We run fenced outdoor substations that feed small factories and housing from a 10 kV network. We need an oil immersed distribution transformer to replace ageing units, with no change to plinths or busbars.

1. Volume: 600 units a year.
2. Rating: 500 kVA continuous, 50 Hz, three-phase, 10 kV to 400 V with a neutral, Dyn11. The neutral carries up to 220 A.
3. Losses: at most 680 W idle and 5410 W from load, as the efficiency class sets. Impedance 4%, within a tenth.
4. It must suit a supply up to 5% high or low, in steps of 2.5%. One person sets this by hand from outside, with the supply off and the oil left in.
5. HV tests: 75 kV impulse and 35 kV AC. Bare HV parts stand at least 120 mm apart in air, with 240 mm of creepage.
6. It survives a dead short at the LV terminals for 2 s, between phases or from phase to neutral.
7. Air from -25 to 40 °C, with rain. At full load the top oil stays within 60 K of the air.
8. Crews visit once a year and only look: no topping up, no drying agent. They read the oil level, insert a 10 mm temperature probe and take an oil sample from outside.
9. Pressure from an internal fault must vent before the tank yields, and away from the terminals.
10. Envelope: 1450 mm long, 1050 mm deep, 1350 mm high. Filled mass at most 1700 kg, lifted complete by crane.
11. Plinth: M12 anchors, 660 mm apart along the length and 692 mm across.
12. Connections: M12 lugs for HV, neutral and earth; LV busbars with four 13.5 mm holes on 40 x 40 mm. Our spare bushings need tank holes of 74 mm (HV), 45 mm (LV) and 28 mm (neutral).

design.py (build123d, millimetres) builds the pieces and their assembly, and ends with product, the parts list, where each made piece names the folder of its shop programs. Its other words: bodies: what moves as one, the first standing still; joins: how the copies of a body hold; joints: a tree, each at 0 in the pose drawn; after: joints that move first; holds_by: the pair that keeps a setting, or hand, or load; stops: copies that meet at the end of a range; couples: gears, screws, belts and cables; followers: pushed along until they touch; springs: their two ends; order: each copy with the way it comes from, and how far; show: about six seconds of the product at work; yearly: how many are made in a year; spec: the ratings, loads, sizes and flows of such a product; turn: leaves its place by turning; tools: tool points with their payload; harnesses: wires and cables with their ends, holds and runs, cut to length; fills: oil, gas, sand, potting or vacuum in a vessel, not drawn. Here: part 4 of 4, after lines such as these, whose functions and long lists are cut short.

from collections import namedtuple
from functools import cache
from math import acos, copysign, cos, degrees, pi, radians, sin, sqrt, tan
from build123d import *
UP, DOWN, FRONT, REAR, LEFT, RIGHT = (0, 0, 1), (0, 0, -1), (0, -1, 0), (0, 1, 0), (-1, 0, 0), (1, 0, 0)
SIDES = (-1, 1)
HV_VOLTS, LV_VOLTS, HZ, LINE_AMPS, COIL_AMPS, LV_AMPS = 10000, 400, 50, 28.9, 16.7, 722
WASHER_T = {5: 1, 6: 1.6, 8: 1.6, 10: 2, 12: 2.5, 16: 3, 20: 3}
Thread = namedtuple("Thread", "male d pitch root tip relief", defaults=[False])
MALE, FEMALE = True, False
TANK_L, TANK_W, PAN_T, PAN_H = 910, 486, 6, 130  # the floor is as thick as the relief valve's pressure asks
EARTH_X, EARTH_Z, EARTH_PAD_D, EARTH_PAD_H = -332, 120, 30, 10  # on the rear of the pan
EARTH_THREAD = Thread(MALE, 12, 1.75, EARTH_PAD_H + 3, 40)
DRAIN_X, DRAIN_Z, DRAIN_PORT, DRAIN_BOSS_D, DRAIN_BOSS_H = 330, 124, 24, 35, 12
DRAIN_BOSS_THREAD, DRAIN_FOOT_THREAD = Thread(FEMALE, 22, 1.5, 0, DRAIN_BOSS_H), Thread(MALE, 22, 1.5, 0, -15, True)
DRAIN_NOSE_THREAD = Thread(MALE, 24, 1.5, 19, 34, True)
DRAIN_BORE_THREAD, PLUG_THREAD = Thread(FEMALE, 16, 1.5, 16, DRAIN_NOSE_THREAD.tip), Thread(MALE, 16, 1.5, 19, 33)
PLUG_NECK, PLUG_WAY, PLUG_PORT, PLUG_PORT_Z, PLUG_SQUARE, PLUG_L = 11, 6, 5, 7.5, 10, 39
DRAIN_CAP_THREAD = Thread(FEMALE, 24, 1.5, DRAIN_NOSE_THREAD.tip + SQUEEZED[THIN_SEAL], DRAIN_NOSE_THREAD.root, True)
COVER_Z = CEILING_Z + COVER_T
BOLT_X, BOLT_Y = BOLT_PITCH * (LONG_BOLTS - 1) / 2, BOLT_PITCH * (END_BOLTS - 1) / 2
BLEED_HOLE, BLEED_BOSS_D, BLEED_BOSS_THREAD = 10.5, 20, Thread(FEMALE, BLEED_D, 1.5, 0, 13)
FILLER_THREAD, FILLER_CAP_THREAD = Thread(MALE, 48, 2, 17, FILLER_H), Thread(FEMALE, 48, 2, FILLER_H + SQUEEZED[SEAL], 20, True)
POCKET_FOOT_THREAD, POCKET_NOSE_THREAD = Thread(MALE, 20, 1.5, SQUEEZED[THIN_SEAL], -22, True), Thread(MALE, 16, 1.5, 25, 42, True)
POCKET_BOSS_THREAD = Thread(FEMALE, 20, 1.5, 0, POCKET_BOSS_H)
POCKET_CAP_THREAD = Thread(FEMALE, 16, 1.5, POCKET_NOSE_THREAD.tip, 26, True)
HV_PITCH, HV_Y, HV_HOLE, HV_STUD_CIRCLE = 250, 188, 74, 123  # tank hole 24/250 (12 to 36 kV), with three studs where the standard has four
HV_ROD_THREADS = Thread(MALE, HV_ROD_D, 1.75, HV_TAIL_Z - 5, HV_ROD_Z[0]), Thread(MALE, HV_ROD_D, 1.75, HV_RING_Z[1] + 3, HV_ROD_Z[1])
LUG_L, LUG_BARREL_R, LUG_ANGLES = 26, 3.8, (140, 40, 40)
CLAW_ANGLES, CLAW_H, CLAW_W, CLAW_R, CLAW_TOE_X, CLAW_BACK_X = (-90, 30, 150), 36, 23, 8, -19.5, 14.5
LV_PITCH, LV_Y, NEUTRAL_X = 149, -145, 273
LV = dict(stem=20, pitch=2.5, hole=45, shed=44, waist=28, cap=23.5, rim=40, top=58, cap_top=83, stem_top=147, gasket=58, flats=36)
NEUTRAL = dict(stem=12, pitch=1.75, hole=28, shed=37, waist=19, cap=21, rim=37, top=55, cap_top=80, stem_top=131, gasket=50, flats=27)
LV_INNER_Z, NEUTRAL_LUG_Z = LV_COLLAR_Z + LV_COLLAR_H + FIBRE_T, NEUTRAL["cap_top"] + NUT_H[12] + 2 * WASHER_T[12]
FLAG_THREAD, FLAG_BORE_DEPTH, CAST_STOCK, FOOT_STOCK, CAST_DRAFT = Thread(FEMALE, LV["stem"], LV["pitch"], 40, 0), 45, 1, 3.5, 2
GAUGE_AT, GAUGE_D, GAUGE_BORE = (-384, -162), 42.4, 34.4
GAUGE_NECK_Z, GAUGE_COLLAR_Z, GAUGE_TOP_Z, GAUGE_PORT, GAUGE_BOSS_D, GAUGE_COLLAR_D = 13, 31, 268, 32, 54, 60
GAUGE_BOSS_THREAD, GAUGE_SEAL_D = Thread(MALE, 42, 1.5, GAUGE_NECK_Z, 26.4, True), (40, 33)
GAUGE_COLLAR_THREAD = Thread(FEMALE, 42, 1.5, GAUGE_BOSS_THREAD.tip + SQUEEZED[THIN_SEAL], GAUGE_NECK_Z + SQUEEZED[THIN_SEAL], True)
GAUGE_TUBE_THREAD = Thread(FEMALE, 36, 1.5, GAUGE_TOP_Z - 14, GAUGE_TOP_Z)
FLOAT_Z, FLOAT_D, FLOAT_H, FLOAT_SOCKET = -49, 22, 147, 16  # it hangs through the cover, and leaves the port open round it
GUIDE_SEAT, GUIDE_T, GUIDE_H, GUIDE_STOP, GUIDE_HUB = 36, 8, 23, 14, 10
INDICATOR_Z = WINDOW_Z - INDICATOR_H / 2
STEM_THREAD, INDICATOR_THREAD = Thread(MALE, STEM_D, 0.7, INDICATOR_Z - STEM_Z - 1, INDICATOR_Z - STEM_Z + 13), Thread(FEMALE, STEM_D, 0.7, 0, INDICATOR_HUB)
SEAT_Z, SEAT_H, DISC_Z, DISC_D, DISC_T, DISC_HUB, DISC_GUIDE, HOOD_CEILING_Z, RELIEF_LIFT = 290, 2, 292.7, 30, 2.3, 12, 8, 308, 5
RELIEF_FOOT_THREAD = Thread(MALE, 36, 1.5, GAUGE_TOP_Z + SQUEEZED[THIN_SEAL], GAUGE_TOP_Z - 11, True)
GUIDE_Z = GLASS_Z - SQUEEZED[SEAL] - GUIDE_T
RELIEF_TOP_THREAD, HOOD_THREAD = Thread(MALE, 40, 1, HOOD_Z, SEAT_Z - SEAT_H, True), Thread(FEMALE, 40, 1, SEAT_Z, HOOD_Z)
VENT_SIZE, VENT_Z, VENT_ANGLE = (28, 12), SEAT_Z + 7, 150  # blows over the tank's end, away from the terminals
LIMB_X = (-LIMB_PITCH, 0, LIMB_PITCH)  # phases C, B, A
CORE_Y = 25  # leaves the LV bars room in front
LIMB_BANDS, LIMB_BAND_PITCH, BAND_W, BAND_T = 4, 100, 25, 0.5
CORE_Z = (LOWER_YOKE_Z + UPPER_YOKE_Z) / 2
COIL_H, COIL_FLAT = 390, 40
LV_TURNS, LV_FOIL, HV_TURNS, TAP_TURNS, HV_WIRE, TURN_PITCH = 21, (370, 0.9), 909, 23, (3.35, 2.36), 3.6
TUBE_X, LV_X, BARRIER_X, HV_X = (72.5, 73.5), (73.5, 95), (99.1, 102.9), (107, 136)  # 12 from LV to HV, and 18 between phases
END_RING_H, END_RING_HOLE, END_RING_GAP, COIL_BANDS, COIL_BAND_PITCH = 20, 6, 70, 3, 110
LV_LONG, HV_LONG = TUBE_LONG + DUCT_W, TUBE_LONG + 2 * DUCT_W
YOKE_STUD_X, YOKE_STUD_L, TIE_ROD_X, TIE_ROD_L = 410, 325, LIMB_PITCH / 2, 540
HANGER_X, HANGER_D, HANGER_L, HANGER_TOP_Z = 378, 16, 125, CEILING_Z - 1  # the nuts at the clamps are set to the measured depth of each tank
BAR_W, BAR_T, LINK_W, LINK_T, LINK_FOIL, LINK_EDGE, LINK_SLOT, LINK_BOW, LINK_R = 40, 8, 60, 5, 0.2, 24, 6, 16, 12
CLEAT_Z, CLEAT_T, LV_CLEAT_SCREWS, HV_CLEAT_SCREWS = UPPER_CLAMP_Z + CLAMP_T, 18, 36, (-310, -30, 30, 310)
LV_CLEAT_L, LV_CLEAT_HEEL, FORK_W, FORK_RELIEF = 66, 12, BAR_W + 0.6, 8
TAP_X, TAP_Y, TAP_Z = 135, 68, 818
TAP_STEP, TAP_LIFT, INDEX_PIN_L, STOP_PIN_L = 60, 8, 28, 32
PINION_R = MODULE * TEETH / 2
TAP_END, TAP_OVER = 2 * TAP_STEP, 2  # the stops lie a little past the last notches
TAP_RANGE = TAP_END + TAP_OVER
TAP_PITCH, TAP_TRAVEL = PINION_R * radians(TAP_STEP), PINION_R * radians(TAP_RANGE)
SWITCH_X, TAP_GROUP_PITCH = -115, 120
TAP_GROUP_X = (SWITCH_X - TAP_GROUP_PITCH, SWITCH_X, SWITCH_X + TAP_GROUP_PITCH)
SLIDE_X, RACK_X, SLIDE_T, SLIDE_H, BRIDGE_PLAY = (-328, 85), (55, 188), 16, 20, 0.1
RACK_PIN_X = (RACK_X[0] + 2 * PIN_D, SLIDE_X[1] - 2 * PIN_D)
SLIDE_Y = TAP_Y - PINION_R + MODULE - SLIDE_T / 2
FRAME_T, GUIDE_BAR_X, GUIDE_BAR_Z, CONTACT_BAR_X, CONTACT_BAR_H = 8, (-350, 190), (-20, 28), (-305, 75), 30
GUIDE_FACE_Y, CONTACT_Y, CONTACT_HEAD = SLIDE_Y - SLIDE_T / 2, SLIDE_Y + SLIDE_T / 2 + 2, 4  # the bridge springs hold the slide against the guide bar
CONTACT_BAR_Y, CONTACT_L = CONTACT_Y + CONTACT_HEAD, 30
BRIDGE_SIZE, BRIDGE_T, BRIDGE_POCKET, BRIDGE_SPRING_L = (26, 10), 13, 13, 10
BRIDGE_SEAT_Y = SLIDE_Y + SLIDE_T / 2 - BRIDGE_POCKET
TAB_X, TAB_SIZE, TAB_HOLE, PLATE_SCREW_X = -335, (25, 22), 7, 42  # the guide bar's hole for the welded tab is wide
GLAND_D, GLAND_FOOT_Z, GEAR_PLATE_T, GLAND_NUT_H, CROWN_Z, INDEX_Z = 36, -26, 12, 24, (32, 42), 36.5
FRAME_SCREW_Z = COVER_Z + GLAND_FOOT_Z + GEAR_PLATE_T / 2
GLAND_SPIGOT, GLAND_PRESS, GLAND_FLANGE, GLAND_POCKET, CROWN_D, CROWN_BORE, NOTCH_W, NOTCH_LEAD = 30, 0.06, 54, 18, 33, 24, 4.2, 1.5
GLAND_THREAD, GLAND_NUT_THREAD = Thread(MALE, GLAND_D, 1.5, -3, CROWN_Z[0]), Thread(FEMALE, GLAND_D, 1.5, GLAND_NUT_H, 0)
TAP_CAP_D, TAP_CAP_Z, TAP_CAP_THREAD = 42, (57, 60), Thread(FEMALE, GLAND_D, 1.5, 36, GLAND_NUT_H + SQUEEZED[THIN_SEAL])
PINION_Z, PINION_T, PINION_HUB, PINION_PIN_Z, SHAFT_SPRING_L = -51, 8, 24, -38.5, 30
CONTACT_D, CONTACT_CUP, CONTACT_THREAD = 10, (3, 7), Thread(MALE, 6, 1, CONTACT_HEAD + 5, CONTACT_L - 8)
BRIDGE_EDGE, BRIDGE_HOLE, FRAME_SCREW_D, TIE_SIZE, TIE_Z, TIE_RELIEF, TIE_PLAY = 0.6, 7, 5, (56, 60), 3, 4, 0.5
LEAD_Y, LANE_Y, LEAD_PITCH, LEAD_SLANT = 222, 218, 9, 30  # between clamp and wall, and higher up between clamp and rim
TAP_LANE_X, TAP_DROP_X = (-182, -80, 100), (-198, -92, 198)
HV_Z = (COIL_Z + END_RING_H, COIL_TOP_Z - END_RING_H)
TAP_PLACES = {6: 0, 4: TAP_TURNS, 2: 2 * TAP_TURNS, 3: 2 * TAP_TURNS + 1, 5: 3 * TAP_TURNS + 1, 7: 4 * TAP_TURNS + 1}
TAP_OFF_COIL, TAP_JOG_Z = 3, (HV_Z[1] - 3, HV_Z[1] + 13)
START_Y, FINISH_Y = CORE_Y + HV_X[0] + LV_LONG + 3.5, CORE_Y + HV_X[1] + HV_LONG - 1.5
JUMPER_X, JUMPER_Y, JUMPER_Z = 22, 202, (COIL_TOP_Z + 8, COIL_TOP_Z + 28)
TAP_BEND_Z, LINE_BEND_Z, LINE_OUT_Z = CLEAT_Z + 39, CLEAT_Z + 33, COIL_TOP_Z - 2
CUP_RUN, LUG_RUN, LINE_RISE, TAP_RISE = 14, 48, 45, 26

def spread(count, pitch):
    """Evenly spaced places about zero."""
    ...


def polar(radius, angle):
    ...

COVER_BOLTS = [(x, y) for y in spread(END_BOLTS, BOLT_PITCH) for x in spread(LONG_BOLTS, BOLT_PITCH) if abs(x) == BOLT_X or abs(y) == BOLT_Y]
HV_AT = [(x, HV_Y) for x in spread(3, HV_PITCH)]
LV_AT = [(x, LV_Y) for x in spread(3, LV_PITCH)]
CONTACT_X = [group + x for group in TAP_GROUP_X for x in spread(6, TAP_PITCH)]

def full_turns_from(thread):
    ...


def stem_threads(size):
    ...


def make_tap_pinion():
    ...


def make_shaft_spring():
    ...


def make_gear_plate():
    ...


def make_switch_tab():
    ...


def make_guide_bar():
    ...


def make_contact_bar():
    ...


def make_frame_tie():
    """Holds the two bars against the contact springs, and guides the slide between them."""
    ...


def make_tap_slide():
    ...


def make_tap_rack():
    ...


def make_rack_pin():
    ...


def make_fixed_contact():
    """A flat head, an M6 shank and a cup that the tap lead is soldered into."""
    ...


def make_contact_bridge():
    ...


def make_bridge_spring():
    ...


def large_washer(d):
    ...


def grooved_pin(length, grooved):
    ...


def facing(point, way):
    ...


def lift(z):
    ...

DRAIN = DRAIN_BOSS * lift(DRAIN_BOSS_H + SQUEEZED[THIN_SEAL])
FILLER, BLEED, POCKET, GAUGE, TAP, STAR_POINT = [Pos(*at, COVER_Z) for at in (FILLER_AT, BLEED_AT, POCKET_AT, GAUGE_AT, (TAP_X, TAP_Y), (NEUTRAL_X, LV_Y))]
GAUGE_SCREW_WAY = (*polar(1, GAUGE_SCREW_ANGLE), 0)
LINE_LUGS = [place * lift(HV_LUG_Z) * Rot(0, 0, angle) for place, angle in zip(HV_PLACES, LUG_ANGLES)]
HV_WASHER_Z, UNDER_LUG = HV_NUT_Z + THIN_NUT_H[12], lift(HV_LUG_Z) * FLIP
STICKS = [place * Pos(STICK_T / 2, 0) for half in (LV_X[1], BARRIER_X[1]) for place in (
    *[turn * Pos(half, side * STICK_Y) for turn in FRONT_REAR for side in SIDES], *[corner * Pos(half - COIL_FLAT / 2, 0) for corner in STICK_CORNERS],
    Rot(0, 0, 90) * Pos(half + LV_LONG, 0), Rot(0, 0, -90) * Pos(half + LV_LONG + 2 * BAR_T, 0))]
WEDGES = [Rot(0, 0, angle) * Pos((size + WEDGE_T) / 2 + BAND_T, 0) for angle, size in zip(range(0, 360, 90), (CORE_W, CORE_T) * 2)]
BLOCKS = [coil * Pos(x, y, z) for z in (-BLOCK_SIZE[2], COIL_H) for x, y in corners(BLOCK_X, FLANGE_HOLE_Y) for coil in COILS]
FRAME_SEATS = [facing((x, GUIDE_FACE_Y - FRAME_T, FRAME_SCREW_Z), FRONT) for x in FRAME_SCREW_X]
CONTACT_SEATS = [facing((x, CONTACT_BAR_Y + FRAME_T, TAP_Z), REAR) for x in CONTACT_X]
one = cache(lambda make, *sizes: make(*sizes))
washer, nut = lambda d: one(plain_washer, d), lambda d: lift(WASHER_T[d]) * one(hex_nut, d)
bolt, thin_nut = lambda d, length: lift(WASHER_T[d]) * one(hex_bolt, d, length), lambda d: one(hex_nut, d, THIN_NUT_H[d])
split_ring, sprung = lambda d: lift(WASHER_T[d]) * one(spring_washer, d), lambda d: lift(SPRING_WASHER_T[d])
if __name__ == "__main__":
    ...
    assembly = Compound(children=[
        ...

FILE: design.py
        TAP * facing((0, INDEX_PIN_L - CROWN_D / 2, INDEX_Z), FRONT) * grooved_pin(INDEX_PIN_L, INDEX_PIN_L / 2),  # Index pin-1
        TAP * lift(PINION_Z) * make_tap_pinion(),  # Tap pinion-1
        TAP * facing((0, PINION_HUB / 2, PINION_PIN_Z), FRONT) * grooved_pin(PINION_HUB, PINION_HUB),  # Pinion pin-1
        TAP * lift(GLAND_FOOT_Z - TAP_LIFT) * make_shaft_spring(),  # Shaft spring-1
        TAP * lift(GLAND_FOOT_Z) * make_gear_plate(),  # Gear plate-1
        Pos(TAB_X, GUIDE_FACE_Y, FRAME_SCREW_Z) * make_switch_tab(),  # Switch tab-1
        Pos(0, GUIDE_FACE_Y - FRAME_T, TAP_Z) * make_guide_bar(),  # Guide bar-1
        *[seat * one(large_washer, FRAME_SCREW_D) for seat in FRAME_SEATS],  # Frame washer
        *[seat * split_ring(FRAME_SCREW_D) for seat in FRAME_SEATS],  # Frame spring washer
        *[seat * sprung(FRAME_SCREW_D) * bolt(FRAME_SCREW_D, 20) for seat in FRAME_SEATS],  # Frame screw
        Pos(0, CONTACT_BAR_Y, TAP_Z) * make_contact_bar(),  # Contact bar-1
        *[Pos(SWITCH_X + x, SLIDE_Y, TAP_Z) * one(make_frame_tie) for x in spread(4, TAP_GROUP_PITCH)],  # Frame tie
        Pos(0, SLIDE_Y, TAP_Z) * make_tap_slide(),  # Tap slide-1
        Pos(0, SLIDE_Y, TAP_Z) * make_tap_rack(),  # Tap rack-1
        *[Pos(x, SLIDE_Y, TAP_Z - SLIDE_H / 2) * one(make_rack_pin) for x in RACK_PIN_X],  # Rack pin
        Pos(TAP_X, SLIDE_Y, TAP_Z - SLIDE_H / 2) * grooved_pin(STOP_PIN_L, STOP_PIN_L / 2),  # Stop pin-1
        *[Pos(x, CONTACT_Y, TAP_Z) * one(make_contact_bridge) for x in TAP_GROUP_X],  # Contact bridge
        *[facing((x, BRIDGE_SEAT_Y, TAP_Z), REAR) * one(make_bridge_spring) for x in TAP_GROUP_X],  # Bridge spring
        *[facing((x, CONTACT_Y, TAP_Z), REAR) * one(make_fixed_contact) for x in CONTACT_X],  # Fixed contact
        *[seat * washer(6) for seat in CONTACT_SEATS],  # Contact washer
        *[seat * split_ring(6) for seat in CONTACT_SEATS],  # Contact spring washer
        *[seat * sprung(6) * nut(6) for seat in CONTACT_SEATS],  # Contact nut
    ])


# The product

def copies(name, last, first=1):
    return [f"{name}-{k}" for k in range(first, last + 1)]


def sets(name, size, count=3):
    """The copies of a piece in equal sets, one for each limb or clamp."""
    return [copies(name, size * (k + 1), size * k + 1) for k in range(count)]


def listed(thread):
    return {"male": thread.male, "d": thread.d, "pitch": thread.pitch, "from": [0, 0, full_turns_from(thread)], "to": [0, 0, thread.tip]}


def put(names, way=UP, travel=None):
    return {"put": [names] if isinstance(names, str) else names, **({"from": way, "travel": travel} if travel else {})}


def wound_on(names):
    return put(names) | {"in_place": "wound"}


def group(name, *steps):
    return {"group": name, "steps": steps}


def joined(how, firsts, seconds):
    return [[a, b, how] for a in firsts for b in seconds]


def paired(how, firsts, seconds):
    return [[a, b, how] for a, b in zip(firsts, seconds)]


def each_joined(how, groups, seconds):
    return [[a, b, how] for firsts, b in zip(groups, seconds) for a in firsts]


GREY, GAUGE_GREY, GLAZE, YELLOW_ZINC, TIN = "#b9bbb2 paint", "#b4bcac paint", "#3c1a22 plastic", "#c4b27a zinc steel", "tin"
CLAW_COLOURS = {"Red": "#d21f32", "Green": "#1d7350", "Yellow": "#f5a21b"}
BOARD, WOOD, LAMINATE = "#b98d55 card", "beech", "#c9b565 plastic"
STEEL, BRASS, COPPER, NITRILE, ALUMINIUM = "mild steel S235", "brass C360", "copper ETP", "rubber NBR", "aluminium 6061-T6"
MADE = (
    (STEEL, GREY, "Base channel, Gusset, Pan, Pan end, Long rim, End rim, Long stop bar, End stop bar, Tank lug, Rim knee, Plate carrier, "
                  "Floor pin, Drain boss, Cover, Cover lug, Cover beam, Pocket boss, Bleed boss, Filler neck, Gauge boss, Switch tab, Lock post"),
    (STEEL, GREY, "Long wall, Rear wall, End wall, Corner strip, Long fin rod, Rear fin rod, End fin rod"),
    ("stainless steel 304", GREY, "Cover inlay"),
    (STEEL, GAUGE_GREY, "Gauge collar, Gauge tube, Float guide"),
    (STEEL, "#7b3226 paint", "Lower clamp, LV clamp, HV clamp, Core foot"),
    ("stainless steel 304", "stainless steel", "Earth stud, Filler cap, Tap shaft, Drain plug, Relief spring"),
    ("spring steel", "steel", "Shaft spring, Bridge spring"),
    ("free-cutting steel 11SMnPb30", "#d6d0b0 zinc steel", "Gland nut"),
    (STEEL, "#d6d0b0 zinc steel", "Tap cap, Lock disc"),
    (BRASS, "brass", "Drain body, Drain cap, Thermometer pocket, Pocket well, Tap gland, Tap pinion, Fixed contact, Relief disc"),
    (BRASS, TIN, "HV rod, HV collar, HV cap, LV washer"),
    ("brass CC754S", TIN, "Flag"),
    (COPPER, TIN, "LV stem, LV collar, Neutral stem, Neutral collar, Earth strap, Bond strap"),
    ("laminated busbar copper", TIN, "Phase link, Neutral link"),
    (COPPER, "copper", "Phase riser, Star riser, Star bar, Cross bar, Link pad"),
    (COPPER, "silver", "Contact bridge"),
    (ALUMINIUM, "aluminium", "Float stem, Gear plate, Tap handle"),
    (ALUMINIUM, "#e8e8de paint", "Relief body, Relief hood"),
    ("porcelain", GLAZE, "HV porcelain, HV top ring, LV porcelain, LV inner porcelain, LV cap, Neutral porcelain, Neutral inner porcelain, Neutral cap"),
    (NITRILE, "black rubber", "Cover gasket, Drain gasket, Drain cap seal, Filler seal, Pocket gasket, Gauge gasket, Glass seal, Relief gasket, Relief seal, "
                              "Gauge seal, Gland gasket, Tap cap seal, Foot pad"),
    (NITRILE, "#a59a96 rubber", "HV gasket, HV rod seal, LV gasket, LV stem seal, Neutral gasket, Neutral stem seal"),
    ("acetal (POM)", "#161c22 plastic", "Pocket cap"),
    ("PA6", "#1c4f94 plastic", "Indicator"),
    ("foam", "black plastic", "Float"),  # closed-cell hard nitrile foam of 0.3 g/cm3
    ("borosilicate glass 3.3", "clear", "Sight glass"),
    ("grain-oriented electrical steel", "#5d6268 steel", "Lower yoke, Upper yoke, Outer limb, Centre limb"),
    ("copper winding", "copper", "LV coil, HV coil"),
    ("insulation winding", BOARD, "Limb tube, Barrier tube, Tie sleeve, HV rod sleeve"),
    ("insulation winding", "#7fbf9a plastic", "Limb band"),
    ("insulation winding", "#d8d5c8 plastic", "Coil band"),
    ("laminated pressboard", BOARD, "End ring"),
    ("pressboard", BOARD, "Duct stick, Phase barrier, Yoke shield, Clamp liner, Centring ring, Limb wedge, LV cushion, Neutral cushion"),
    ("vulcanised fibre", "#8a8078 card", "HV fibre washer, LV fibre washer, Neutral fibre washer, LV stop ring, Neutral stop ring"),
    ("densified wood", WOOD, "Coil block, Pressure plate, Yoke cradle, LV cleat, HV cleat, Jumper cleat"),
    ("G10 laminate", LAMINATE, "Guide bar, Contact bar, Frame tie, Tap slide, Rack pin"),
    ("phenolic laminate", "#6b3d1e plastic", "Tap rack"),
)
# Steel bolts and threaded rods are class 8.8
BOUGHT = (
    ("ISO4017 M10x40", YELLOW_ZINC, "Cover bolt"),
    ("ISO4017 M10x45", YELLOW_ZINC, "Flag bolt"),
    ("DIN 127 spring washer 10", YELLOW_ZINC, "Cover spring washer, Flag spring washer"),
    ("ISO4032 M10", YELLOW_ZINC, "Cover nut, Flag nut, Claw nut"),
    ("ISO7089 M10", YELLOW_ZINC, "Cover washer, Flag washer, Claw washer"),
    ("ISO 13918 weld stud M10x50", "stainless steel", "Claw stud"),
    ("ISO4017 M10x20", "zinc steel", "Bleed screw"),
    ("bonded sealing washer M10", "blackened steel", "Bleed washer"),
    ("ISO4026 M5x8", "blackened steel", "Gauge set screw"),
    ("ISO4032 M4", "stainless steel", "Indicator nut"),
    ("ISO4032 M12", "stainless steel", "Earth nut"),
    ("ISO7089 M12", "stainless steel", "Earth washer"),
    ("DIN 127 spring washer 20", "zinc steel", "Link spring washer"),
    (f"ROD M16x{YOKE_STUD_L}", "zinc steel", "Yoke stud"),
    (f"ROD M16x{HANGER_L}", "zinc steel", "Hanger rod"),
    (f"ROD M12x{TIE_ROD_L}", "zinc steel", "Tie rod"),
    ("ISO4032 M16", "zinc steel", "Yoke nut, Hanger nut"),
    ("ISO4035 M16", "zinc steel", "Yoke lock nut"),
    ("ISO4035 M12", "zinc steel", "Tie lock nut"),
    ("ISO7089 M16", "zinc steel", "Yoke washer, Hanger washer"),
    ("ISO4032 M12", "zinc steel", "Tie nut"),
    ("ISO7089 M12", "zinc steel", "Tie washer"),
    ("ISO4017 M10x50", "zinc steel", "Foot bolt"),
    ("DIN 127 spring washer 12", "zinc steel", "Lug spring washer, Neutral link spring washer"),
    ("ISO4017 M8x30", "zinc steel", "Cleat screw"),
    ("ISO4017 M8x16", "zinc steel", "Strap screw"),
    ("ISO7089 M8", "zinc steel", "Cleat washer, Strap washer"),
    ("ISO4017 M5x20", "zinc steel", "Frame screw"),
    ("ISO 7093 large washer 5", "zinc steel", "Frame washer"),
    ("DIN 127 spring washer 5", "zinc steel", "Frame spring washer"),
    ("DIN 127 spring washer 6", "zinc steel", "Contact spring washer"),
    ("DIN 127 spring washer 8", "zinc steel", "Cleat spring washer, Strap spring washer"),
    ("DIN 127 spring washer 10", "zinc steel", "Foot spring washer"),
    ("DIN 127 spring washer 12", "stainless steel", "Earth spring washer, Neutral spring washer"),
    ("ISO4032 M6", "brass", "Contact nut"),
    ("ISO7089 M6", "brass", "Contact washer"),
    ("ISO 8745 grooved pin 4x28", "steel", "Index pin"),
    ("ISO 8740 grooved pin 4x24", "steel", "Pinion pin"),
    ("ISO 8745 grooved pin 4x32", "steel", "Stop pin"),
    ("ISO 8744 grooved pin 4x8", "steel", "Collar pin"),
    ("DIN 46234 crimp lug 12-10", TIN, "Line lug"),
    ("ORING 8.5x2", "black rubber", "Shaft O ring"),
)
# Nuts and washers on the bushings carry current: they are tinned brass
TERMINAL_PARTS = (
    ("ISO4035 M12", "HV nut, Lug nut, Neutral lock nut, Neutral link nut"),
    ("ISO4032 M12", "Neutral nut"),
    ("ISO7089 M12", "HV washer, Lug washer, Neutral washer, Neutral link washer"),
    ("ISO4032 M20", "LV nut"),
    ("ISO4035 M20", "Link nut"),
    ("ISO7089 M20", "Link washer"),
)

THREADS = {
    "Earth stud": [EARTH_THREAD], "Drain boss": [DRAIN_BOSS_THREAD], "Drain body": [DRAIN_FOOT_THREAD, DRAIN_NOSE_THREAD, DRAIN_BORE_THREAD],
    "Drain plug": [PLUG_THREAD], "Drain cap": [DRAIN_CAP_THREAD], "Filler neck": [FILLER_THREAD], "Filler cap": [FILLER_CAP_THREAD], "Bleed boss": [BLEED_BOSS_THREAD],
    "Pocket boss": [POCKET_BOSS_THREAD], "Thermometer pocket": [POCKET_FOOT_THREAD, POCKET_NOSE_THREAD], "Pocket cap": [POCKET_CAP_THREAD],
    "Gauge boss": [GAUGE_BOSS_THREAD], "Gauge collar": [GAUGE_COLLAR_THREAD], "Gauge tube": [GAUGE_TUBE_THREAD], "Float stem": [STEM_THREAD], "Indicator": [INDICATOR_THREAD],
    "Relief body": [RELIEF_FOOT_THREAD, RELIEF_TOP_THREAD], "Relief hood": [HOOD_THREAD],
    "HV rod": HV_ROD_THREADS, "Claw stud": [Thread(MALE, 10, 1.5, 10, 50)], "LV stem": stem_threads(LV), "Neutral stem": stem_threads(NEUTRAL), "Flag": [FLAG_THREAD],
    "Tap gland": [GLAND_THREAD], "Gland nut": [GLAND_NUT_THREAD], "Tap cap": [TAP_CAP_THREAD], "Fixed contact": [CONTACT_THREAD],
}
PIECES = {name: {"folder": name.lower().replace(" ", "_"), "material": material, "finish": finish} for material, finish, names in MADE for name in names.split(", ")}
PIECES |= {f"{name} claw": {"folder": "claw", "material": "aluminium A380", "finish": f"{colour} paint"} for name, colour in CLAW_COLOURS.items()}
PIECES |= {name: {"bought": part, "finish": finish} for part, finish, names in BOUGHT for name in names.split(", ")}
PIECES |= {name: {"bought": part, "material": BRASS, "finish": TIN} for part, names in TERMINAL_PARTS for name in names.split(", ")}
PIECES |= {name: {**PIECES[name], "threads": [listed(thread) for thread in threads]} for name, threads in THREADS.items()}
PIECES["Claw stud"] |= {"material": "stainless steel 304"}
PIECES["Line lug"] |= {"material": COPPER}

WALLS, RIMS = ["Long wall-1", "Rear wall-1", *copies("End wall", 2)], copies("Long rim", 2) + copies("End rim", 2)
LIMBS, CLAMPS = ["Outer limb-1", "Centre limb-1", "Outer limb-2"], ["Lower clamp-1", "Lower clamp-2", "LV clamp-1", "HV clamp-1"]
LIMB_STICKS, LIMB_TAPES, COIL_TAPES = sets("Duct stick", len(STICKS)), sets("Limb band", LIMB_BANDS), sets("Coil band", COIL_BANDS)
STICK_RINGS = sets("Duct stick", len(STICKS) // 2, 6)  # inside and outside each barrier; the last stick inside lies on the star riser
JOINS = [
    # Tank and cover: MIG fillets, oil-tight round the walls; the inlays are ground flush, and the claw studs are stud-welded
    *joined("weld", ["Pan-1"], copies("Pan end", 2) + copies("Base channel", 2) + copies("Gusset", 4) + copies("Floor pin", 4) + WALLS[:2] + ["Earth stud-1", "Drain boss-1"]),
    *paired("weld", copies("Gusset", 4), sorted(copies("Base channel", 2) * 2)),
    *paired("weld", WALLS[2:], copies("Pan end", 2)),
    *paired("weld", WALLS, RIMS),
    *joined("weld", RIMS[:2], RIMS[2:]),
    *paired("weld", copies("Corner strip", 4) * 2, WALLS + ["End wall-1", "End wall-2", "Rear wall-1", "Long wall-1"]),
    *paired("weld", [wall for wall in WALLS for _ in SIDES], copies("Long fin rod", 2) + copies("Rear fin rod", 2) + copies("End fin rod", 4)),
    *paired("weld", copies("Long stop bar", 2) + copies("End stop bar", 2), RIMS),
    *paired("weld", copies("Tank lug", 2), RIMS),
    *each_joined("weld", (["Long rim-1", "End rim-2"], ["Long rim-2", "End rim-1"]), copies("Rim knee", 2)),
    ["Plate carrier-1", "Long wall-1", "weld"],
    *joined("weld", copies("Cover inlay", 2) + copies("Cover lug", 2) + copies("Cover beam", 2) + copies("Claw stud", 9), ["Cover-1"]),
    *joined("weld", ["Filler neck-1", "Gauge boss-1", "Pocket boss-1", "Bleed boss-1", "Switch tab-1", "Lock post-1"], ["Cover-1"]),
    # Gauge, pocket and bushings: solder is silver braze, by torch
    ["Gauge tube-1", "Gauge collar-1", "weld"],
    ["Float guide-1", "Gauge tube-1", "solder"],
    ["Float-1", "Float stem-1", "overmould"],
    ["Relief seal-1", "Relief disc-1", "glue"],
    ["Filler seal-1", "Filler cap-1", "glue"],
    ["Drain cap seal-1", "Drain cap-1", "glue"],
    ["Pocket well-1", "Thermometer pocket-1", "solder"],
    *paired("solder", copies("HV collar", 3) + copies("LV collar", 3) + ["Neutral collar-1"], copies("HV rod", 3) + copies("LV stem", 3) + ["Neutral stem-1"]),
    *paired("press", copies("Collar pin", 3), copies("HV collar", 3)),
    *paired("glue", copies("Centring ring", 3), copies("HV rod", 3)),
    # Active part: glue is the cured resin of tapes and epoxy paper, and the adhesive of the board parts
    *joined("glue", ["Lower yoke-1", "Upper yoke-1"], LIMBS),  # the sheets interleave in step laps, which the clamps squeeze and varnish seals
    *each_joined("glue", LIMB_TAPES, LIMBS),
    *each_joined("glue", LIMB_TAPES * len(WEDGES), copies("Limb wedge", 3 * len(WEDGES))),
    *paired("glue", copies("Clamp liner", 4), CLAMPS),
    *each_joined("glue", [*sets("Coil block", 6), copies("Jumper cleat", 6)], copies("Pressure plate", 4)),
    *paired("glue", copies("Foot pad", 4), copies("Core foot", 2) * 2),
    *paired("glue", copies("Limb tube", 3), copies("LV coil", 3)),
    *each_joined("glue", LIMB_STICKS, copies("Barrier tube", 3)),
    *each_joined("glue", [sticks[:-1] for sticks in STICK_RINGS[::2]] + STICK_RINGS[1::2], copies("LV coil", 3) + copies("HV coil", 3)),
    *paired("glue", copies("End ring", 6), copies("HV coil", 3) * 2),
    *each_joined("glue", COIL_TAPES, copies("HV coil", 3)),
    *each_joined("glue", [tapes for tapes in COIL_TAPES[::2] for _ in SIDES], copies("Phase barrier", 4)),
    *paired("glue", copies("Yoke shield", 4), ["Lower yoke-1", "Lower yoke-1", "Upper yoke-1", "Upper yoke-1"]),
    *paired("weld", copies("Phase riser", 3) + copies("Star riser", 3), copies("LV coil", 3) * 2),  # TIG, along the ends of the flat foil, on the winder's welding table
    # LV bars: solder is copper-phosphorus braze, by torch
    *joined("solder", copies("Star riser", 3) + ["Neutral link-1"], ["Star bar-1"]),
    *paired("solder", copies("Phase riser", 3) + copies("Phase link", 3), ["Cross bar-1", "Link pad-1", "Cross bar-2"] * 2),
    # Tap changer: the pins are grooved, and glue is epoxy
    ["Tap gland-1", "Gear plate-1", "press"],
    ["Lock disc-1", "Tap cap-1", "weld"],
    *joined("press", ["Index pin-1"], ["Tap handle-1", "Tap shaft-1"]),
    *joined("press", ["Pinion pin-1"], ["Tap pinion-1", "Tap shaft-1"]),
    *joined("glue", copies("Rack pin", 2), ["Tap slide-1", "Tap rack-1"]),
    ["Tap rack-1", "Tap slide-1", "glue"],
    ["Stop pin-1", "Tap rack-1", "press"],
    *joined("glue", copies("Frame tie", 4), ["Guide bar-1", "Contact bar-1"]),
]


def yoke_studs(first):
    """Two studs through a pair of clamps, with their washers and nuts."""
    return [put(copies("Yoke stud", first + 1, first), FRONT, 300),
            *[put(copies(name, k + 1, k), way, 60) for k, way in ((first, FRONT), (first + 4, REAR)) for name in ("Yoke washer", "Yoke nut", "Yoke lock nut")]]


def into_channel(names, first, drop):
    """Washers, then nuts, go into the clamps from the side and onto four upright rods."""
    return [{"put": copies(name, k + 1, k), "path": [[0, 0, drop], [0, side * 60, 0]]} for name in names for k, side in ((first, -1), (first + 2, 1))]


def behind_riser(k, side):
    """A cleat, its washers and its screws go in beside the brazed bars and along the clamp."""
    way_in = [[side * (LV_CLEAT_L + 2), 0, 0], [0, -120, 0]]
    return [{"put": [f"LV cleat-{k}"], "path": [[0, BAR_T + 1, 0], [0, 0, 20], *way_in]},
            *[{"put": copies(f"Cleat {name}", 2 * k, 2 * k - 1), "path": [[0, 0, 32], *way_in]} for name in ("washer", "spring washer", "screw")]]


def outward(x, y):
    """The side of the tank that a cover bolt is on."""
    return (REAR if y > 0 else FRONT) if abs(y) == BOLT_Y else (RIGHT if x > 0 else LEFT)


TIE_FASTENERS, FRAME_FASTENERS = ("Tie washer", "Tie nut", "Tie lock nut"), ("Frame washer", "Frame spring washer", "Frame screw")
ORDER = [
    put("Pan-1"), put("Pan end-1", LEFT, 20), put("Pan end-2", RIGHT, 20), put(copies("Base channel", 2), DOWN, 20), put(copies("Gusset", 4), DOWN, 70),
    put(copies("Floor pin", 4), UP, 140), put("Drain boss-1", FRONT, 20), put("Earth stud-1", REAR, 20),
    *[put(wall, way, 30) for wall, way in zip(WALLS, (FRONT, REAR, LEFT, RIGHT))],
    put(copies("Corner strip", 4), UP, 620),
    group("rim", put(RIMS[0]), put(RIMS[2], LEFT, 60), put(RIMS[3], RIGHT, 60), put(RIMS[1], REAR, 60),
          put(copies("Long stop bar", 2) + copies("End stop bar", 2), UP, 20), put(copies("Rim knee", 2), DOWN, 20)),
    put("@rim", UP, 40), put("Tank lug-1", FRONT, 220), put("Tank lug-2", REAR, 220),
    put(copies("Long fin rod", 2) + ["Plate carrier-1"], FRONT, 20), put(copies("Rear fin rod", 2), REAR, 20),
    put(copies("End fin rod", 2), LEFT, 20), put(copies("End fin rod", 4, 3), RIGHT, 20),
    *[put(f"Drain {name}-1", FRONT, 40) for name in ("gasket", "body", "plug")],
    group("drain cap", put("Drain cap-1"), put("Drain cap seal-1", REAR, 30)), put("@drain cap", FRONT, 40),
    put("Earth washer-1", REAR, 40), put("Earth washer-2", REAR, 40), put("Earth spring washer-1", REAR, 40), put("Earth nut-1", REAR, 40),
    put("Cover gasket-1", UP, 20),
    group(
        "active part",
        put("Lower yoke-1"), put(LIMBS, UP, 160), wound_on(copies("Limb band", 3 * LIMB_BANDS)),
        put("Clamp liner-1", FRONT, 20), put("Clamp liner-2", REAR, 20), put(CLAMPS[0], FRONT, 20), put(CLAMPS[1], REAR, 20), *yoke_studs(1),
        put(copies("Yoke cradle", 2), DOWN, 50), put(copies("Core foot", 2), DOWN, 20), *into_channel(["Foot spring washer", "Foot bolt"], 1, 52), put(copies("Foot pad", 4), DOWN, 20),
        put(copies("Yoke shield", 2) + copies("Pressure plate", 2), UP, 600), put(copies("Coil block", 12), UP, 600),
        *[step for k in (1, 2, 3) for step in (
            group(f"coil {k}", put(f"Limb tube-{k}"), put(f"Phase riser-{k}", FRONT, 20), wound_on(f"LV coil-{k}"), put(f"Star riser-{k}", RIGHT, 150),
                  put(STICK_RINGS[2 * k - 2], DOWN, 410), wound_on(f"Barrier tube-{k}"), put(STICK_RINGS[2 * k - 1], DOWN, 410),
                  put(f"End ring-{k + 3}", DOWN, 410), put(f"End ring-{k}", DOWN, 40), wound_on(f"HV coil-{k}"), wound_on(COIL_TAPES[k - 1])),
            put(f"@coil {k}", UP, 560))],
        put(copies("Limb wedge", 3 * len(WEDGES)) + copies("Phase barrier", 4), UP, 560), put(copies("Coil block", 18, 13) + copies("Jumper cleat", 6), UP, 200),
        put(copies("Tie rod", 4), UP, 620), *into_channel(TIE_FASTENERS, 1, -30), put(copies("Tie sleeve", 4), UP, 620), put(copies("Pressure plate", 4, 3), UP, 200),
        group("upper yoke", put("Upper yoke-1"), put(copies("Yoke shield", 4, 3), DOWN, 20)), put("@upper yoke", UP, 170),
        group("LV clamp", put("LV clamp-1"), put("Clamp liner-3", REAR, 20)), put("@LV clamp", UP, 150),
        group("HV clamp", put("HV clamp-1"), put("Clamp liner-4", FRONT, 20)), put("@HV clamp", UP, 150),
        *yoke_studs(3), *into_channel(TIE_FASTENERS, 5, 30),
        put("HV cleat-1", REAR, 60), put(copies("Cleat washer", 10, 7), REAR, 100),
        put(copies("Cleat spring washer", 10, 7), REAR, 100), {"put": copies("Cleat screw", 10, 7), "path": [[0, 0, 32], [0, 100, 0]]},
        put("Earth strap-1", UP, 90), put("Strap washer-1", UP, 40), put("Strap spring washer-1", UP, 40), put("Strap screw-1", UP, 50),
        put(copies("Cross bar", 2) + ["Link pad-1", "Star bar-1"], FRONT, 60), put(copies("Phase link", 3) + ["Neutral link-1"], FRONT, 120),
        *behind_riser(1, -1), *behind_riser(2, 1), *behind_riser(3, 1),
        group(
            "cover",
            put("Cover-1"), put(copies("Cover inlay", 2) + copies("Cover lug", 2) + copies("Claw stud", 9) + ["Filler neck-1", "Gauge boss-1", "Lock post-1"], UP, 70),
            put(copies("Cover beam", 2) + ["Pocket boss-1", "Bleed boss-1", "Switch tab-1"], DOWN, 20),
            put(copies("Hanger rod", 4), DOWN, 40), *[put(copies(f"Hanger {name}", first + 3, first), DOWN, 110) for name, first in (("washer", 9), ("nut", 9), ("nut", 5), ("washer", 5))],
            group(
                "tap changer",
                put("Gear plate-1"), put("Tap gland-1", UP, 20),
                group("tap shaft", put("Tap shaft-1"), put(copies("Shaft O ring", 2), UP, 50), put("Tap handle-1", UP, 20), put("Index pin-1", REAR, 40)),
                put("@tap shaft", UP, 100), put("Shaft spring-1", DOWN, 60), put("Tap pinion-1", DOWN, 30), put("Pinion pin-1", REAR, 50),
                group(
                    "switch frame",
                    put("Contact bar-1"), put(copies("Frame tie", 4), LEFT, 480), put(copies("Fixed contact", 18), FRONT, 80),
                    *[put(copies(f"Contact {name}", 18), REAR, 30) for name in ("washer", "spring washer", "nut")], put("Guide bar-1", RIGHT, 480),
                    group("tap slide", put("Tap slide-1"), put("Tap rack-1", UP, 20), put(copies("Rack pin", 2), UP, 40), put("Stop pin-1", DOWN, 40),
                          put(copies("Bridge spring", 3), REAR, 20), put(copies("Contact bridge", 3), REAR, 20)),
                    put("@tap slide", RIGHT, 600)),
                put("@switch frame", DOWN, 60), *[put(copies(name, 3, 2), FRONT, 30) for name in FRAME_FASTENERS], put("Gland gasket-1", UP, 80)),
            put("@tap changer", DOWN, 110), put("Gland nut-1", UP, 80), *[put(copies(name, 1), FRONT, 30) for name in FRAME_FASTENERS],
            put("Tap cap seal-1", UP, 50), group("tap cap", put("Tap cap-1"), put("Lock disc-1", UP, 20)), put("@tap cap", UP, 50),
            put(copies("HV gasket", 3), UP, 70), put(copies("HV porcelain", 3), UP, 130),
            *[{"put": [f"{colour} claw-{k}" for colour in CLAW_COLOURS], "path": [[0, 0, 30], [*polar(30, angle), 0], [0, 0, 200]]} for k, angle in enumerate(CLAW_ANGLES, 1)],
            *[{"put": copies(f"Claw {name}", 9)[k::3], "path": [[0, 0, rise], [*polar(30, angle), 0], [0, 0, 200]]}
              for name, rise in (("washer", 20), ("nut", 15)) for k, angle in enumerate(CLAW_ANGLES)],
            *[step for k in (1, 2, 3) for step in (
                group(f"HV rod {k}", put(f"HV rod-{k}"), put(f"HV collar-{k}", UP, 100), put(f"Collar pin-{k}", RIGHT, 20), put(f"HV rod sleeve-{k}", DOWN, 250),
                      put(f"Centring ring-{k}", DOWN, 60), put(f"HV rod seal-{k}", UP, 90)),
                put(f"@HV rod {k}", DOWN, 320))],
            put(copies("HV rod seal", 6, 4), UP, 60), *[put(copies(f"HV {name}", 3), UP, 60) for name in ("top ring", "fibre washer", "cap", "nut")],
            put(copies("HV washer", 3), UP, 40), put(copies("HV washer", 6, 4), UP, 40), put(copies("HV nut", 6, 4), UP, 40), put(copies("HV nut", 9, 7), DOWN, 30),
            put(copies("LV gasket", 3) + ["Neutral gasket-1"], UP, 70), put(copies("LV porcelain", 3) + ["Neutral porcelain-1"], UP, 90),
            put(copies("LV cushion", 3) + ["Neutral cushion-1"], DOWN, 70), put(copies("LV inner porcelain", 3) + ["Neutral inner porcelain-1"], DOWN, 70),
            *[step for kind, k in (("LV", 1), ("LV", 2), ("LV", 3), ("Neutral", 1)) for step in (
                group(f"{kind} stem {k}", put(f"{kind} stem-{k}"), put(f"{kind} collar-{k}", DOWN, 60), put(f"{kind} fibre washer-{k}", UP, 200)),
                put(f"@{kind} stem {k}", DOWN, 240))],
            put(copies("LV stem seal", 3) + ["Neutral stem seal-1"], UP, 100), put(copies("LV stop ring", 3) + ["Neutral stop ring-1"], UP, 100), put(copies("LV cap", 3) + ["Neutral cap-1"], UP, 100),
            put(copies("LV fibre washer", 6, 4) + ["Neutral fibre washer-2"], UP, 80),
            put(copies("LV washer", 3) + ["Neutral washer-1"], UP, 80), put(copies("LV nut", 3) + ["Neutral nut-1"], UP, 80)),
        put("@cover", UP, 120),
        *into_channel(["Hanger washer", "Hanger nut"], 1, -28),
        *[{"put": [*copies(f"Link {name}", 3 * k, 3 * k - 2), f"Neutral link {name}-{k}"], "path": [[0, 0, -drop], [50, 0, 0], [0, -160, 0]]}
          for name, k, drop in (("washer", 1, 32), ("spring washer", 1, 29), ("nut", 1, 25), ("nut", 2, 15))],
        *[{"put": copies(name, 3), "path": [[0, 0, -18], [0, 120, 0]]} for name in ("Line lug", "Lug washer", "Lug spring washer", "Lug nut")]),
    put("@active part", UP, 820),
    put("Bond strap-1", REAR, 50), put(copies("Cover washer", 28), UP, 20), put(copies("Cover bolt", 28), UP, 50),
    *[{"put": [f"{name}-{first + k}" for k, (x, y) in enumerate(COVER_BOLTS) if outward(x, y) == way], "path": [[0, 0, -25], [260 * v for v in way]]}
      for name, first in (("Cover washer", len(COVER_BOLTS) + 1), ("Cover spring washer", 1), ("Cover nut", 1)) for way in (FRONT, REAR, LEFT, RIGHT)],
    group("pocket", put("Thermometer pocket-1"), put("Pocket well-1", DOWN, 20)),
    put("Pocket gasket-1", UP, 20), put("@pocket", UP, 110), put("Pocket cap-1", UP, 30), put("Bleed washer-1", UP, 20), put("Bleed screw-1", UP, 60),
    group(
        "gauge",
        put("Gauge tube-1"), put("Float guide-1", DOWN, 120), put("Gauge collar-1", DOWN, 20),
        group("float", put("Float stem-1"), put("Float-1", DOWN, 20)),
        put("@float", DOWN, 190), put("Indicator-1", UP, 100), put("Indicator nut-1", UP, 100),
        put("Glass seal-1", UP, 150), put("Sight glass-1", UP, 150), put("Glass seal-2", UP, 20), put("Relief gasket-1", UP, 20), put("Relief body-1", UP, 20),
        group("relief disc", put("Relief disc-1"), put("Relief seal-1", DOWN, 10)),
        put("@relief disc", UP, 20), put("Relief spring-1", UP, 50), put("Relief hood-1", UP, 60)),
    put("Gauge gasket-1", UP, 30), put("Gauge seal-1", UP, 30), put("@gauge", UP, 90), put("Gauge set screw-1", GAUGE_SCREW_WAY, 20),
    group("filler cap", put("Filler cap-1"), put("Filler seal-1", DOWN, 50)), put("@filler cap", UP, 50),
    put(copies("Flag", 3), UP, 60), put(copies("Flag washer", 6), RIGHT, 30), put(copies("Flag bolt", 6), RIGHT, 50),
    put(copies("Flag washer", 12, 7), LEFT, 35), put(copies("Flag spring washer", 6), LEFT, 35), put(copies("Flag nut", 6), LEFT, 35),
    put("Neutral washer-2", UP, 50), put("Neutral washer-3", UP, 50), put("Neutral spring washer-1", UP, 50), put("Neutral nut-2", UP, 50), put("Neutral lock nut-1", UP, 50),
]


# Supply: 10 kV three-phase from the fused network, 28.9 A, on the three HV rods. A line lead joins each rod to the start of its coil;
# three jumpers close the delta (end of A to B, of B to C, of C to A; 16.7 A), so that the LV side leads by 30 degrees: Dyn11.
# Each coil is open in its outer layer, from where six tap leads, each from its own turn, run to the fixed contacts and a bridge closes it.
# Output: 400 V, 722 A, by risers and links to the flags; the star bar feeds the neutral.
# Earth: core, strap, LV clamp, hanger rods, cover beams, cover, bond strap, tank, earth stud.
PHASES = "CBA"
FREE_LENGTHS = {
    "Line C": [98, 117], "Line B": [98, 129], "Line A": [98, 117],
    "Delta CA": [121, 180, 110, 180, 120], "Delta BC": [58, 180, 57], "Delta AB": [58, 180, 57],
    "Tap C2": [117, 149, 289], "Tap C3": [113, 151, 285], "Tap C4": [89, 110, 154, 282],
    "Tap C5": [30, 159, 278], "Tap C6": [62, 110, 110, 166, 274], "Tap C7": [122, 270],
    "Tap B2": [117, 174, 277], "Tap B3": [113, 166, 273], "Tap B4": [89, 110, 159, 269],
    "Tap B5": [30, 154, 266], "Tap B6": [62, 110, 110, 151, 262], "Tap B7": [96, 258],
    "Tap A2": [117, 174, 363], "Tap A3": [113, 166, 359], "Tap A4": [89, 110, 159, 355],
    "Tap A5": [30, 154, 351], "Tap A6": [62, 110, 110, 151, 347], "Tap A7": [96, 344],
}


def lead(name, size, amps, start, end, way, holds=None):
    """One conductor, bent by hand through the points of its way once the cover is hung."""
    lengths = iter(FREE_LENGTHS[name])
    via = [item for step in ("from", *way) for item in ((step, next(lengths)) if isinstance(step, str) else (step,))]
    return {"name": name, "after": "Line lug-1", "ends": {"from": start, "to": end}, "holds": holds or {},
            "runs": [{"via": [*via, "to"], "dressed": True}], "wires": [[name, "from.1", "to.1", f"{size} mm2 brown", amps]]}


def coil_end(k, x, y, toward):
    """The start or the finish of a coil, on its top face."""
    at = Vector(LIMB_X[k] + x, y, HV_Z[1])
    return {"on": f"HV coil-{k + 1}", "by": "weld", "at": tuple(at), "out": tuple((Vector(toward) - at).normalized())}


def in_cleat(x):
    return {"cleat": {"by": "HV cleat-1", "at": [x, LEAD_Y, CLEAT_Z + CLEAT_T / 2], "along": UP}}


def tap_lead(k, n):
    """Welded on its turn, taped up the coil at each band, and led through the cleat to its contact."""
    offset, x, tail, coil = spread(6, LEAD_PITCH)[n], CONTACT_X[6 * k + n], CONTACT_Y + CONTACT_L, f"HV coil-{k + 1}"
    lane, drop, turn = TAP_LANE_X[k] + offset, TAP_DROP_X[k] + offset, HV_Z[0] + (TAP_PLACES[n + 2] + 0.5) * TURN_PITCH
    skin = CORE_Y + HV_LONG + COIL_FLAT / 2 + sqrt((HV_X[1] - COIL_FLAT / 2 + TAP_OFF_COIL) ** 2 - (abs(drop - LIMB_X[k]) - COIL_FLAT / 2) ** 2)
    tapes = {band: {"by": "tape", "on": band, "at": [drop, skin, CORE_Z + z], "along": UP}
             for band, z in zip(COIL_TAPES[k], spread(COIL_BANDS, COIL_BAND_PITCH)) if CORE_Z + z > turn + BAND_W}
    slope, low = tan(radians(LEAD_SLANT)), TAP_BEND_Z + offset / 2 * (1 if drop > lane else -1)
    jog = [[drop, skin, TAP_JOG_Z[0]], [drop, LEAD_Y, TAP_JOG_Z[1]]]
    across = [[drop, LEAD_Y, low], [lane, LANE_Y, low + max(abs(lane - drop) * slope, TAP_RISE)]]
    fan = [[lane, LANE_Y, TAP_Z], [lane, tail + CUP_RUN + (lane - x) * slope, TAP_Z], [x, tail + CUP_RUN, TAP_Z]]
    cup = {"on": f"Fixed contact-{6 * k + n + 1}", "by": "solder", "at": [x, tail, TAP_Z], "out": REAR}
    return lead(f"Tap {PHASES[k]}{n + 2}", 6, COIL_AMPS, {"on": coil, "by": "weld", "at": [drop, skin, turn], "out": UP}, cup,
                [*tapes, *jog, "cleat", *across, *fan], tapes | in_cleat(drop))


def line_lead(k):
    x, (barrel, bend) = LIMB_X[k], [tuple((LINE_LUGS[k] * Pos(run, 0, LUG_BARREL_R)).position) for run in (LUG_L, LUG_RUN)]
    lug = {"on": f"HV rod-{k + 1}", "drawn": f"Line lug-{k + 1}", "by": "ring M12", "at": barrel, "out": [*polar(1, LUG_ANGLES[k]), 0]}
    return lead(f"Line {PHASES[k]}", 10, LINE_AMPS, coil_end(k, 0, START_Y, (x, START_Y, LINE_OUT_Z)), lug,
                [[x, START_Y, LINE_OUT_Z], [x, LEAD_Y, LINE_OUT_Z], "cleat", [x, LEAD_Y, LINE_BEND_Z], [*bend[:2], LINE_BEND_Z + LINE_RISE], bend], in_cleat(x))


def delta_jumper(j):
    """From the finish of coil j, through the blocks on its way, to the start of the next coil; the long one takes the upper holes."""
    k = (j - 1) % 3
    x0, x1, z, way = LIMB_X[j] - JUMPER_X, LIMB_X[k] + JUMPER_X, JUMPER_Z[k > j], RIGHT if k > j else LEFT
    blocks = sorted(((place.position.X, copy) for place, copy in zip(BLOCKS[-6:], copies("Jumper cleat", 6))), reverse=k < j)
    holds = {copy: {"by": copy, "at": [x, JUMPER_Y, z], "along": way} for x, copy in blocks if min(x0, x1) < x < max(x0, x1)}
    first, last = [x0, JUMPER_Y, z], [x1, JUMPER_Y, z]
    return lead(f"Delta {PHASES[j]}{PHASES[k]}", 6, COIL_AMPS, coil_end(j, -JUMPER_X, FINISH_Y, first), coil_end(k, JUMPER_X, START_Y, last), [first, *holds, last], holds)


# What is unscrewed by hand: place, pitch and the way until it is clear
SCREWED = {"tap cap": (TAP, TAP_CAP_THREAD.pitch, 60), "filler cap": (FILLER, FILLER_THREAD.pitch, 50), "pocket cap": (POCKET, POCKET_CAP_THREAD.pitch, 24),
           "drain cap": (DRAIN, DRAIN_CAP_THREAD.pitch, 60), "drain": (DRAIN, PLUG_THREAD.pitch, 36)}
OFF = {name: round(360 * travel / pitch) for name, (_, pitch, travel) in SCREWED.items()}
DRAIN_OPEN = 4 * 360
FLOAT_LOW, FLOAT_HIGH = GUIDE_Z + GUIDE_H - INDICATOR_Z, GUIDE_Z - GUIDE_STOP - FLOAT_Z - FLOAT_H


def screw_joint(name, **more):
    place, pitch, _ = SCREWED[name]
    return {"name": name, "type": "screw", "on": "tank", "moves": name, "at": tuple(place.position), "axis": tuple(place.z_axis.direction),
            "pitch": pitch, "range": [0, OFF[name]], "comes_out": True, **more}


product = {
    "name": "Sealed oil-immersed distribution transformer, 500 kVA, 10/0.4 kV",
    "yearly": 600,
    "pieces": PIECES,
    "bodies": {
        "tank": [],
        "tap cap": ["Tap cap-1", "Lock disc-1"],
        "tap handle": ["Tap handle-1", "Tap shaft-1", "Tap pinion-1", "Index pin-1", "Pinion pin-1", *copies("Shaft O ring", 2)],
        "tap slide": ["Tap slide-1", "Tap rack-1", "Stop pin-1", *copies("Rack pin", 2)],
        **{f"bridge {phase}": [copy] for phase, copy in zip(PHASES, copies("Contact bridge", 3))},
        "float": ["Float-1", "Float stem-1", "Indicator-1", "Indicator nut-1"],
        "relief": ["Relief disc-1", "Relief seal-1"],
        "filler cap": ["Filler cap-1", "Filler seal-1"],
        "pocket cap": ["Pocket cap-1"],
        "drain cap": ["Drain cap-1", "Drain cap seal-1"],
        "drain": ["Drain plug-1"],
    },
    "joins": JOINS,
    "joints": [
        screw_joint("tap cap"),
        {"name": "tap", "type": "turn-slide", "on": "tank", "moves": "tap handle", "at": [TAP_X, TAP_Y, COVER_Z], "axis": UP,
         "range": {"slide": [0, TAP_LIFT], "turn": [-TAP_RANGE, TAP_RANGE]},
         "after": {"tap cap": OFF["tap cap"], "tap.slide": TAP_LIFT}, "holds_by": ["Index pin-1", "Tap gland-1"]},
        {"name": "tap slide", "type": "slide", "on": "tank", "moves": "tap slide", "at": [TAP_X, SLIDE_Y, TAP_Z], "axis": RIGHT, "range": [-TAP_TRAVEL, TAP_TRAVEL]},
        *[{"name": f"bridge {phase}", "type": "slide", "on": "tap slide", "moves": f"bridge {phase}", "at": [x, CONTACT_Y, TAP_Z], "axis": REAR,
           "range": [BRIDGE_SEAT_Y + BRIDGE_T - CONTACT_Y, 0]} for phase, x in zip(PHASES, TAP_GROUP_X)],
        {"name": "float", "type": "slide", "on": "tank", "moves": "float", "at": [*GAUGE_AT, COVER_Z + GUIDE_Z], "axis": UP,
         "range": [FLOAT_LOW, FLOAT_HIGH], "holds_by": "load"},  # the oil buoys it
        {"name": "relief", "type": "slide", "on": "tank", "moves": "relief", "at": [*GAUGE_AT, COVER_Z + DISC_Z], "axis": UP, "range": [0, RELIEF_LIFT],
         "holds_by": "load"},  # pressure lifts it, and its spring seats it again
        screw_joint("filler cap"),
        screw_joint("pocket cap"),
        screw_joint("drain cap"),
        screw_joint("drain", after={"drain cap": OFF["drain cap"]}),
    ],
    "stops": [
        {"joint": "tap.slide", "at": 0, "between": ["Index pin-1", "Tap gland-1"]},
        {"joint": "tap.slide", "at": TAP_LIFT, "between": ["Tap pinion-1", "Tap gland-1"]},
        *[{"joint": "tap slide", "at": side * TAP_TRAVEL, "between": ["Stop pin-1", "Gear plate-1"]} for side in SIDES],
        {"joint": "float", "at": FLOAT_LOW, "between": ["Indicator-1", "Float guide-1"]},
        {"joint": "float", "at": FLOAT_HIGH, "between": ["Float-1", "Float guide-1"]},
        {"joint": "relief", "at": 0, "between": ["Relief seal-1", "Relief body-1"]},
        {"joint": "relief", "at": RELIEF_LIFT, "between": ["Relief disc-1", "Relief hood-1"]},
    ],
    "couples": [{"follows": "tap slide", "drive": "tap.turn", "ratio": radians(PINION_R), "between": ["Tap rack-1", "Tap pinion-1"]}],
    "followers": [{"joint": f"bridge {phase}", "between": [f"Contact bridge-{k}", *copies("Fixed contact", 6 * k, 6 * k - 5)], "toward": 1} for k, phase in enumerate(PHASES, 1)],
    "springs": [
        *[{"copy": f"Bridge spring-{k + 1}", "from": ["tap slide", [x, BRIDGE_SEAT_Y, TAP_Z]], "to": [f"bridge {PHASES[k]}", [x, BRIDGE_SEAT_Y + BRIDGE_SPRING_L, TAP_Z]]}
          for k, x in enumerate(TAP_GROUP_X)],
        {"copy": "Shaft spring-1", "from": ["tap handle", [TAP_X, TAP_Y, COVER_Z + GLAND_FOOT_Z - TAP_LIFT]],
         "to": ["tank", [TAP_X, TAP_Y, COVER_Z + GLAND_FOOT_Z - TAP_LIFT + SHAFT_SPRING_L]]},
        {"copy": "Relief spring-1", "from": ["relief", [*GAUGE_AT, COVER_Z + DISC_Z + DISC_T]], "to": ["tank", [*GAUGE_AT, COVER_Z + HOOD_CEILING_Z]]},
    ],
    "harnesses": [*[line_lead(k) for k in range(3)], *[delta_jumper(j) for j in range(3)], *[tap_lead(k, n) for k in range(3) for n in range(6)]],
    "order": ORDER,
    "show": [
        {"move": {**OFF, "drain": 0}, "seconds": 1.2},
        {"move": {"tap.slide": TAP_LIFT, "drain": DRAIN_OPEN}, "seconds": 0.4},
        {"move": {"tap.turn": TAP_END, "float": FLOAT_LOW}, "seconds": 0.9},
        {"move": {"tap.turn": -TAP_END, "float": FLOAT_HIGH, "drain": 0}, "seconds": 1.4},
        {"move": {"tap.turn": 0, "relief": RELIEF_LIFT}, "seconds": 0.8},
        {"move": {"tap.slide": 0, "relief": 0, "float": 0}, "seconds": 0.4},
        {"move": {"tap cap": 0, "filler cap": 0, "pocket cap": 0, "drain cap": 0}, "seconds": 1.2},
    ],
    "fills": [{"in": "Pan-1", "of": "mineral oil", "litres": 225}],
    "spec": {
        "grams": 1340000,
        "volts": HV_VOLTS, "amps": LV_AMPS, "hz": HZ, "ka": 18, "bil_kv": 75, "cooling": "ONAN",
        "watts_lost": 6090,  # the most that its class allows; core, coils and leads lose about 4900, which the fins shed within the top oil's 60 K
        "ip": "IP00",  # the terminals are bare, and the substation fences them
        "swap": {"pull": UP, "grip": "Cover lug-1", "release": "anchor bolts and terminal nuts", "live": False, "tools": True},
        "size": [1320, 930, 1200],
        "work": [{"drive": "tap.turn", "by": "hand", "out": "tap slide", "travel": 4 * TAP_PITCH, "newtons": 40}],
        # The cover lugs lift the whole with its cover bolted on, or the active part alone; the tank lugs take the lashings
        "loads": [*[{"on": lug, "newtons": 6600, "way": UP} for lug in copies("Tank lug", 2)], *[{"on": lug, "newtons": 7300, "way": UP} for lug in copies("Cover lug", 2)]],
        "flows": [
            {"of": "oil", "bar": 0.35, "in": [DRAIN_X, 1 - TANK_W / 2, DRAIN_Z], "out": tuple((DRAIN * lift(PLUG_L - 2)).position),
             "open": {"drain cap": OFF["drain cap"], "drain": DRAIN_OPEN}, "shut": {"drain": 0}, "bore": 6},
            {"of": "oil", "bar": 0.35, "in": tuple((GAUGE * Pos((FLOAT_D + GAUGE_PORT) / 4, 0, 2)).position), "out": tuple((GAUGE * Pos(*polar(22, VENT_ANGLE), VENT_Z)).position),
             "open": {"relief": RELIEF_LIFT}, "shut": {"relief": 0}},
        ],
        "mates": [
            *[[flag, "bar end 80"] for flag in copies("Flag", 3)],
            ["HV washer-2", "stud M12", [0, HV_Y, COVER_Z + HV_WASHER_Z + WASHER_T[12]], UP],
            ["Neutral washer-2", "stud M12", [NEUTRAL_X, LV_Y, COVER_Z + NEUTRAL_LUG_Z], UP],
            ["Earth stud-1", "stud M12", [EARTH_X, TANK_W / 2 + EARTH_PAD_H, EARTH_Z], REAR],
            *[mate for copy, size, at in (("HV porcelain-2", "24/250", HV_AT[1]), ("LV porcelain-2", "1/630", LV_AT[1]), ("Neutral porcelain-1", "1/250", (NEUTRAL_X, LV_Y)))
              for mate in ([copy, f"bushing {size}", [*at, COVER_Z], UP], ["Cover-1", f"tank hole {size}", [*at, COVER_Z], UP])],
        ],
    },
}
